**Background**

Builders of machine frames, guards, benches and braces often need one 45 x 45 mm aluminium profile to cross another at an odd angle. Today they mitre and drill profiles for this. We want a pivot angle connector: a fitting that fixes one profile to another that crosses it, at whatever angle the builder sets. It will be a catalogue article, sold in tens with its screws and slot nuts.

**Goals**

- Any angle from 0 to 180 degrees, set by hand and reset later, with no cutting or drilling of profiles.
- Carry 1,000 N in any direction where the second profile is held, without slipping or twisting on the first, and with a margin of 1.5 on yield, screws tightened.
- Hold the set angle against 8 Nm.
- Keep the second profile parallel to the first one's face within 0.5 degrees.
- Each screw can be reached with a hexagon key while the other is fitted.

**Constraints**

- Profile slot: on the centre line of each 45 mm face, mouth 10.2 mm, lips 6 mm thick, floor 12.5 to 13 mm below the face.
- Slot nuts are M8 and lie behind the lips. At least 5 mm of thread must engage, and no screw may touch the slot's floor. Users tighten to 20 to 25 Nm.
- The connector stays within the first profile's 45 mm face. Its free end must not stand out past the turning profile at any angle.
- Mass at most 70 g, without screws and nuts.
- Indoors and dry. The joint is set, then stands still.
- 100,000 a year. Cost at most €0.80 each, ready to pack, without screws and nuts and with tooling spread over four years.

**Design reasoning**

The two profiles cross, so the second can lie flat against a face of the first. The connector then has to grip the side of the first profile and the top of the second. Both slots run down the middle of a 45 mm face, which puts each screw 22.5 mm from the corner where the two faces meet. A load of 1,000 N along the first profile, applied where the second is held, therefore turns the connector about its first screw with 1,000 x 0.0225 = 22.5 Nm.

The obvious layout is a hinge with two leaves and a clamped pin. It needs a second body and a third screw, and the pin must hold 8 Nm through small faces. I let the second profile do the turning instead. The connector is one rigid right angle. Its square leg is screwed to the first profile, and the second profile swings about the screw in the other leg until that screw is tight. Nothing in the connector moves.

**Thirteen newton metres of grip**

An M8 screw at 20 Nm, with friction under a conical head, gives about 20 / (0.26 x 0.008) = 9.6 kN, and at 25 Nm about 12 kN. I use the lower figure for grip and the higher for pressure. The leg presses on the slot's lips at a mean radius of about 8 mm. At an assumed friction of 0.17 it resists 0.17 x 9,600 x 0.008 = 13 Nm.

That is enough for the pivot, which must hold 8 Nm, so the round leg's underside stays flat and free to turn. It is not enough for the square leg, which sees 22.5 Nm. That leg gets two tabs on its back, 10 mm wide for the 10.2 mm mouth and 29 mm apart between centres. Each takes 22.5 / 0.029 = 780 N. Spread over a flank about 4.9 mm long and 2.5 mm high, that is 64 MPa. The tabs are 3 mm high, so they stay within the 6 mm lips and clear of the nut behind them.

**Seating the screws**

A cap screw's 13 mm head on a 9 mm hole bears on 69 mm². At 12 kN that is 174 MPa, above the 160 MPa yield of a die-cast aluminium. A washer would cure it, but adds a loose part to every kit. A DIN 7991 countersunk head, 16 mm across, has 137 mm² of projected area and gives 88 MPa. Its cone also centres the pivot.

The length of the plain bore sets how far the screw reaches. With 4.5 mm of bore before the cone, the head's top lies 8.4 mm above the profile and an M8 x 20 reaches 11.6 mm into the slot. That is 5.6 mm past the lips and 0.9 mm clear of the shallowest floor. A 4 mm bore would leave only 0.4 mm there, which a screw at the long end of its length tolerance could use up. An M8 x 16 would engage only 1.6 mm, and an M8 x 25 would hit the floor. The cone opens to 17.4 mm at 8.7 mm from the face, so the square leg is 8.7 mm thick. The round leg is 8.9 mm at the pivot, because its top slopes down outward; the head still lies 0.2 mm under at its low side.

**Shape, metal and a die that opens one way**

The legs are 38.5 mm wide and 43 mm long, inside the 45 mm faces. A square end on the round leg would put its corners 28 mm from the pivot, well outside the profile's half width of 22.5 mm. A half circle keeps that end within 20.5 mm.

Bent steel plate needs about 5 mm of thickness to sink the 4.4 mm head, and at this size weighs over 100 g. Zinc die casting in this shape would come to about 140 g. Both break the 70 g limit. Thinner steel with cap screws would bend: at 3 mm, 1,000 N x 21 mm / 58 mm³ is 360 MPa, past mild steel's yield. A sawn aluminium angle extrusion is light and strong enough, but every piece then needs its round end milled, its key interrupted and two seats cut. At 100,000 a year and €0.80 I want those shapes to come from a tool. So it is pressure die casting in A380, in a die of four cavities, with no slides to pay for and maintain.

The die opens along the square leg's screw. Sides, gussets and tabs all need draft in that direction, and so does the underside of the round leg, which must stay square to the back. One degree of draft on that face would throw the second profile out by 17 mm per metre. Instead, the whole casting leans 1 degree in the die. The underside gets its draft and the right angle is kept. The lean comes off the other leg surfaces, so I draw the round leg's top at 2 degrees and the square leg's top at 3.

A solid 8.7 mm leg is thick for die casting and wastes metal. Four pockets, 5.7 mm deep, core out the back and leave a 3 mm front wall. They save about 2.9 cm³, or 8 g. A 22 mm boss remains round the bore and bears on about 164 mm² of the lips, which is 73 MPa at 12 kN. An 18 mm boss would leave 81 mm² and 148 MPa. Along the corner I keep a solid heel 7 mm high, through which the metal enters.

Coring weakens the leg just above that heel. With only the cored section there, its modulus is about 150 mm³. A 1,000 N push on the round leg, 17 mm from the section's centre, gives 113 MPa and a margin of 1.4. So two gussets join the legs at their sides. They are just under 4 mm thick at the root and run 26 mm up and 14 mm out. With them the section is 22 mm deep and the stress falls to about 20 MPa. They leave 30 mm between them for heads and key.

The square leg's hole is cored and then drilled to 9 mm. The pivot hole lies across the die's opening, so it is drilled and countersunk in a jig with one tool. The casting parts at a 0.3 mm chamfer round the back, which keeps flash and gate scar off the mounting face. Four ejector marks sit on the square leg's front, clear of the cone. The casting is trimmed and shot-blasted, and left bare, since it works indoors.

The screws and slot nuts are bought. On the frame, a nut goes into each slot, the tabs go into the first profile's slot and the square leg is screwed on loosely. The second profile is screwed on loosely too. Both are slid into place, the square leg is tightened, the angle is set and the pivot is tightened last.

**Check against the brief**

The changes I ask for below, to the tabs and the alloy, are not yet in the model that follows. Both hold up its release, and so do the costing and the tests for long arms.

- Angle 0 to 180 degrees, no drilling or cutting: met. The second profile passes under everything. Resetting: met, as only the pivot's screw has to be loosened.
- Within the first profile's face: met, 38.5 x 43 mm. Free end inside the turning profile: met, 20.5 mm against 22.5. Beside the first profile, the square leg's corners do reach up to 7 mm past the turning profile at oblique angles.
- 1,000 N without slipping: one face alone holds 0.17 x 9,600 = 1.6 kN. To be tested, as friction is assumed. No twisting: missed by the tabs' play, since 22.5 Nm exceeds the 13 Nm of grip and the leg can turn 0.34 degrees either side of centre before the tabs stop it. The tabs need small crush ribs at their roots, which the screw presses into the mouth to take up the play. Their size has to be worked out from the mouth's tolerance and tested at 22.5 Nm, and they will use some of the clamping force.
- Margin of 1.5 on yield: missed next to the cones. I estimate 120 MPa there at 25 Nm, a margin of 1.3, and about 96 MPa at 20 Nm. The casting needs a die-casting alloy stronger than A380 but no more brittle, with a yield of at least 1.5 x 120 = 180 MPa, and that may raise its cost. As the 120 MPa is an estimate, the stress has to be measured on samples at 25 Nm before the alloy is chosen. Away from the seats, the boss's face sees 73 MPa, the tabs' flanks see 64 MPa and I expect under 60 MPa elsewhere, to be tested.
- 8 Nm at the pivot: 13 Nm calculated, to be tested.
- Parallel within 0.5 degrees: drawn square; to be tested on first castings with the tabs' ribs pressed in, as uneven crushing could set the leg askew, and with any play left there included.
- Key access: met. The pivot's axis is 13.8 mm from the square leg, the other screw's is 22.5 - 9.4 = 13.1 mm above the round leg, and both heads are sunk.
- Floor: met, 0.9 mm clear of the shallowest with a screw of exactly 20 mm, and 0.9 - 0.4 = 0.5 mm with one 0.4 mm long. Thread: met, 5.6 mm engaged, or 5.6 - 0.4 = 5.2 mm with a screw 0.4 mm short. The 0.2 mm to spare there has to cover the tolerance on the cones' depth, to be checked on first samples.
- Mass: met, 21.3 cm³ x 2.72 = 58 g.
- Cost: not costed, so the €0.80 isn't shown. The slide-free die, the pockets, the bare finish and the single drilling jig serve it. Before release it has to be worked out from prices for casting in the stronger alloy, trimming, blasting and drilling, with the tooling spread over 4 x 100,000 = 400,000 pieces.

Two trade-offs remain. The round leg is solid, because pockets there would need a slide, so I expect fine pores in its middle and want the cut seats inspected on first samples. And a long arm on the second profile pries at the gussets' feet. I would keep that moment under about 13 Nm, an estimate to be tested, and give long arms a second support. A foot that breaks can drop the arm on someone, so the catalogue gives the safe moment for one connector and requires a second connector, at another point along the arm, for anything above it. The pair's safe moment grows with the distance between them, so it is given there too, for the shortest distance allowed. Both moments still have to be tested before release.

design.py (build123d, millimetres) builds the pieces and their assembly, and ends with product, the parts list, where each made piece names the folder of its shop programs. Its other words: order: each copy with the way it comes from, and how far; stands: false if it is held, hung or bolted down; mounted: what a wall, door or bench holds; part_of: the larger machine; carries: the load of its use; yearly: how many are made in a year; spec: the ratings, loads, sizes and flows of such a product.

FILE: design.py
"""Pivot angle connector for 45 x 45 profiles: one aluminium die casting.

The square leg is keyed and screwed to the side of one profile, whose slot runs along x. The other
profile crosses under it, turns about the screw in the round leg, and is clamped by that screw.
"""
from math import radians, tan

from build123d import *


# Legs: the square leg's back is y = 0, the round leg's underside z = 0
WIDTH = 38.5
HEIGHT = 43
LENGTH = 43
SQUARE_T = 8.7  # the screw's head lies 0.3 under the face
ROUND_T = 8.9  # at the pivot
CORNER_R = 1.8
EDGE_R = 1.2
ROUND_EDGE_R = 0.6
INSIDE_R = 0.5
BACK_CHAMFER = 0.3  # keeps flash and gate scar off the back

# Gussets
GUSSET_T = 4  # at the root
GUSSET_TOP = 35
GUSSET_FOOT = 23
GUSSET_R = 0.8

# Draft, for a die that opens along y. The casting leans in it, so the mounting faces stay square
DIE_TILT = 1  # the underside's draft, which comes off the next two
TOP_DRAFT = 3
LEG_DRAFT = 2
SIDE_DRAFT = 1
GUSSET_DRAFT = 1.5

# Seats for countersunk screws DIN 7991 M8 x 20, on the centre of a 45 profile's slot B10.
GRID = 45
HOLE_AT = GRID / 2
BORE_D = 9  # ISO 273 medium, drilled
BORE_LENGTH = 4.5  # from the mounting face to the cone; keeps a long screw off the slot's floor
SINK_D = 17.4
SINK_ANGLE = 90

# Two tabs on the back, for the 10.2 mouth of slot B10; the slot nut lies between them
TAB_W = 10
TAB_LENGTH = 5
TAB_HEIGHT = 3
TAB_PITCH = 29
TAB_DRAFT = 3
TAB_CHAMFER = 0.5

# Ejector marks and a faint seam, on the square leg
EJECTOR_D = 5
EJECTOR_PROUD = 0.2
EJECTOR_PITCH = (19, 22)
EJECTOR_MID = 25.5
SEAM_AT = 38
SEAM_W = 0.4
SEAM_PROUD = 0.1

# Pockets that core out the back, round a boss on four ribs
POCKET_DEPTH = 5.7
POCKET_DRAFT = 5
POCKET_CORNER_R = 1.5
POCKET_FLOOR_R = 0.8
RIM = 2.5
HEEL = 7  # the rim along the corner, through which the casting fills
RIB = 3
TAB_RIB = 12
BOSS_D = 22  # bears on both lips of slot B10

WORKING_LOAD = 1000


def slope(angle):
    return tan(radians(angle))


def leg_top(reach):
    """Height of the round leg's drafted top, that far from the back."""
    return ROUND_T + (HOLE_AT - reach) * slope(LEG_DRAFT)


END_R = WIDTH / 2 - (LENGTH - WIDTH / 2) * slope(SIDE_DRAFT)
END_AT = LENGTH - END_R
SINK_AT = BORE_LENGTH + (SINK_D - BORE_D) / 2 / slope(SINK_ANGLE / 2)

# Mounting faces, each with its origin on the hole and its normal into the metal
BACK = Plane(origin=(0, 0, HOLE_AT), x_dir=(1, 0, 0), z_dir=(0, -1, 0))
UNDERSIDE = Plane(origin=(0, -HOLE_AT, 0))


def plan():
    """Outline from above: drafted sides that run into the round end."""
    with BuildSketch() as outline:
        with BuildLine():
            end = CenterArc((0, -END_AT), END_R, 180 + SIDE_DRAFT, 180 - 2 * SIDE_DRAFT)
            Polyline(end @ 1, (WIDTH / 2, 0), (-WIDTH / 2, 0), end @ 0)
        make_face()
    return outline.sketch


def body():
    """Legs, gussets and die marks, before holes, pockets and tabs."""
    corner = (-SQUARE_T, leg_top(SQUARE_T))
    with BuildPart() as angle:
        # Both legs, overwide
        with BuildSketch(Plane.YZ):
            Polygon((0, 0), (0, HEIGHT), (-SQUARE_T, HEIGHT - SQUARE_T * slope(TOP_DRAFT)),
                    corner, (-GRID, leg_top(GRID)), (-GRID, 0), align=None)
        extrude(amount=GRID / 2, both=True)

        # Gussets, rounded along their inner edges and blended into the legs
        with BuildPart() as gussets:
            with BuildSketch(Plane.YZ):
                Polygon(corner, (-SQUARE_T, GUSSET_TOP), (-GUSSET_FOOT, leg_top(GUSSET_FOOT)), align=None)
            extrude(amount=GRID / 2)
            split(bisect_by=Plane(origin=(WIDTH / 2 - GUSSET_T, *corner), z_dir=(1, slope(GUSSET_DRAFT), 0)))
            inside = gussets.faces().sort_by(Axis.X)[0]
            fillet(inside.edges().sort_by(SortBy.LENGTH)[-1], GUSSET_R)
            mirror(about=Plane.YZ)
        fillet(angle.edges().filter_by(lambda edge: edge.is_interior), INSIDE_R)

        # Sides, top corners, and one round that runs along the top and down both gussets
        extrude(plan(), amount=HEIGHT, mode=Mode.INTERSECT)
        fillet(angle.faces().sort_by(Axis.Z)[-1].edges().group_by(SortBy.LENGTH)[0], CORNER_R)
        fillet(angle.faces().sort_by(Axis.Z)[-1].edges().sort_by(Axis.Y)[0], EDGE_R)

        # The round leg, with its tighter edge
        with BuildPart() as leg:
            extrude(plan(), amount=HEIGHT)
            split(bisect_by=Plane(origin=(0, *corner), z_dir=(0, slope(LEG_DRAFT), -1)))
            fillet(leg.faces().sort_by(Axis.Z)[-1].edges().sort_by(Axis.Y)[:-1], ROUND_EDGE_R)

        # The back's edge, where the die parts
        chamfer(angle.faces().sort_by(Axis.Y)[-1].edges(), BACK_CHAMFER)

        # Ejector marks and seam
        with BuildSketch(Plane.XZ.offset(SQUARE_T)):
            with Locations((0, EJECTOR_MID)), GridLocations(*EJECTOR_PITCH, 2, 2):
                Circle(EJECTOR_D / 2)
        extrude(amount=EJECTOR_PROUD)
        with BuildSketch(Plane.XZ.offset(SQUARE_T)):
            with Locations((0, SEAM_AT)):
                Rectangle(WIDTH - 2 * CORNER_R, SEAM_W)
        extrude(amount=SEAM_PROUD)
    return angle.part


def screw_seat(face):
    """The room of a countersunk screw in the leg behind that mounting face."""
    with BuildPart() as seat:
        with BuildSketch(Plane.XZ):
            Polygon((0, 0), (BORE_D / 2, 0), (BORE_D / 2, BORE_LENGTH), (SINK_D / 2, SINK_AT),
                    (SINK_D / 2, SINK_AT + 1), (0, SINK_AT + 1), align=None)
        revolve(axis=Axis.Z)
    return face * seat.part


def pockets():
    """The room of the four pockets in the back."""
    with BuildPart() as room:
        with BuildSketch():
            with Locations((0, HEEL - HOLE_AT)):
                Rectangle(WIDTH - 2 * RIM, HEIGHT - HEEL - RIM, align=(Align.CENTER, Align.MIN))
            Circle(BOSS_D / 2, mode=Mode.SUBTRACT)
            Rectangle(GRID, TAB_RIB, mode=Mode.SUBTRACT)
            Rectangle(RIB, GRID, mode=Mode.SUBTRACT)
            offset(amount=-POCKET_CORNER_R)
            offset(amount=POCKET_CORNER_R)
        extrude(amount=POCKET_DEPTH, taper=POCKET_DRAFT)
        fillet(room.edges().group_by(Axis.Z)[-1], POCKET_FLOOR_R)
    return BACK * room.part


def tabs():
    """The keys that square the bracket to its profile and keep it from turning."""
    with BuildPart() as keys:
        with BuildSketch():
            with GridLocations(TAB_PITCH, 0, 2, 1):
                Rectangle(TAB_LENGTH, TAB_W)
        extrude(amount=TAB_HEIGHT, taper=TAB_DRAFT)
        chamfer(keys.edges().group_by(Axis.Z)[-1], TAB_CHAMFER)
    return -BACK * keys.part


def make_bracket():
    with BuildPart() as bracket:
        add([body(), tabs()])
        add(pockets(), mode=Mode.SUBTRACT)
        add([screw_seat(BACK), screw_seat(UNDERSIDE)], mode=Mode.SUBTRACT)
    return bracket.part


if __name__ == "__main__":
    assembly = Compound(children=[
        Location() * make_bracket(),  # Bracket-1
    ])

product = {
    "name": "Pivot angle connector for 45 profiles",
    "yearly": 100000,
    "part_of": "frame of 45 x 45 aluminium profiles",
    # The kit's two screws and two slot nuts are fitted on the frame and left out here
    "pieces": {"Bracket": {"folder": "bracket", "material": "aluminium A380", "finish": "cast aluminium"}},
    "order": [{"put": ["Bracket-1"]}],
    # No joint is listed: the 0 to 180 degree swing is the profile's, about the frame's screw
    "stands": False,
    "mounted": ["Bracket-1"],
    "carries": [{"on": ["Bracket-1"], "newtons": WORKING_LOAD}],
    "spec": {
        "size": [WIDTH, LENGTH + TAB_HEIGHT, HEIGHT],
        "grams": 58,
        # Each face is drawn onto a profile by a slot nut B10. The back's tabs are as wide as the nut's neck
        # and have no wings; the underside is flat, so that it can turn
        "mates": [["Bracket-1", "slot nut B10", [0, 0, HOLE_AT], [0, 1, 0]],
                  ["Bracket-1", "slot nut B10", [0, -HOLE_AT, 0], [0, 0, -1]]],
        "loads": [{"on": "Bracket-1", "newtons": WORKING_LOAD, "way": way, "at": [0, -HOLE_AT, ROUND_T]}
                  for way in ([0, 0, -1], [1, 0, 0])],
    },
}
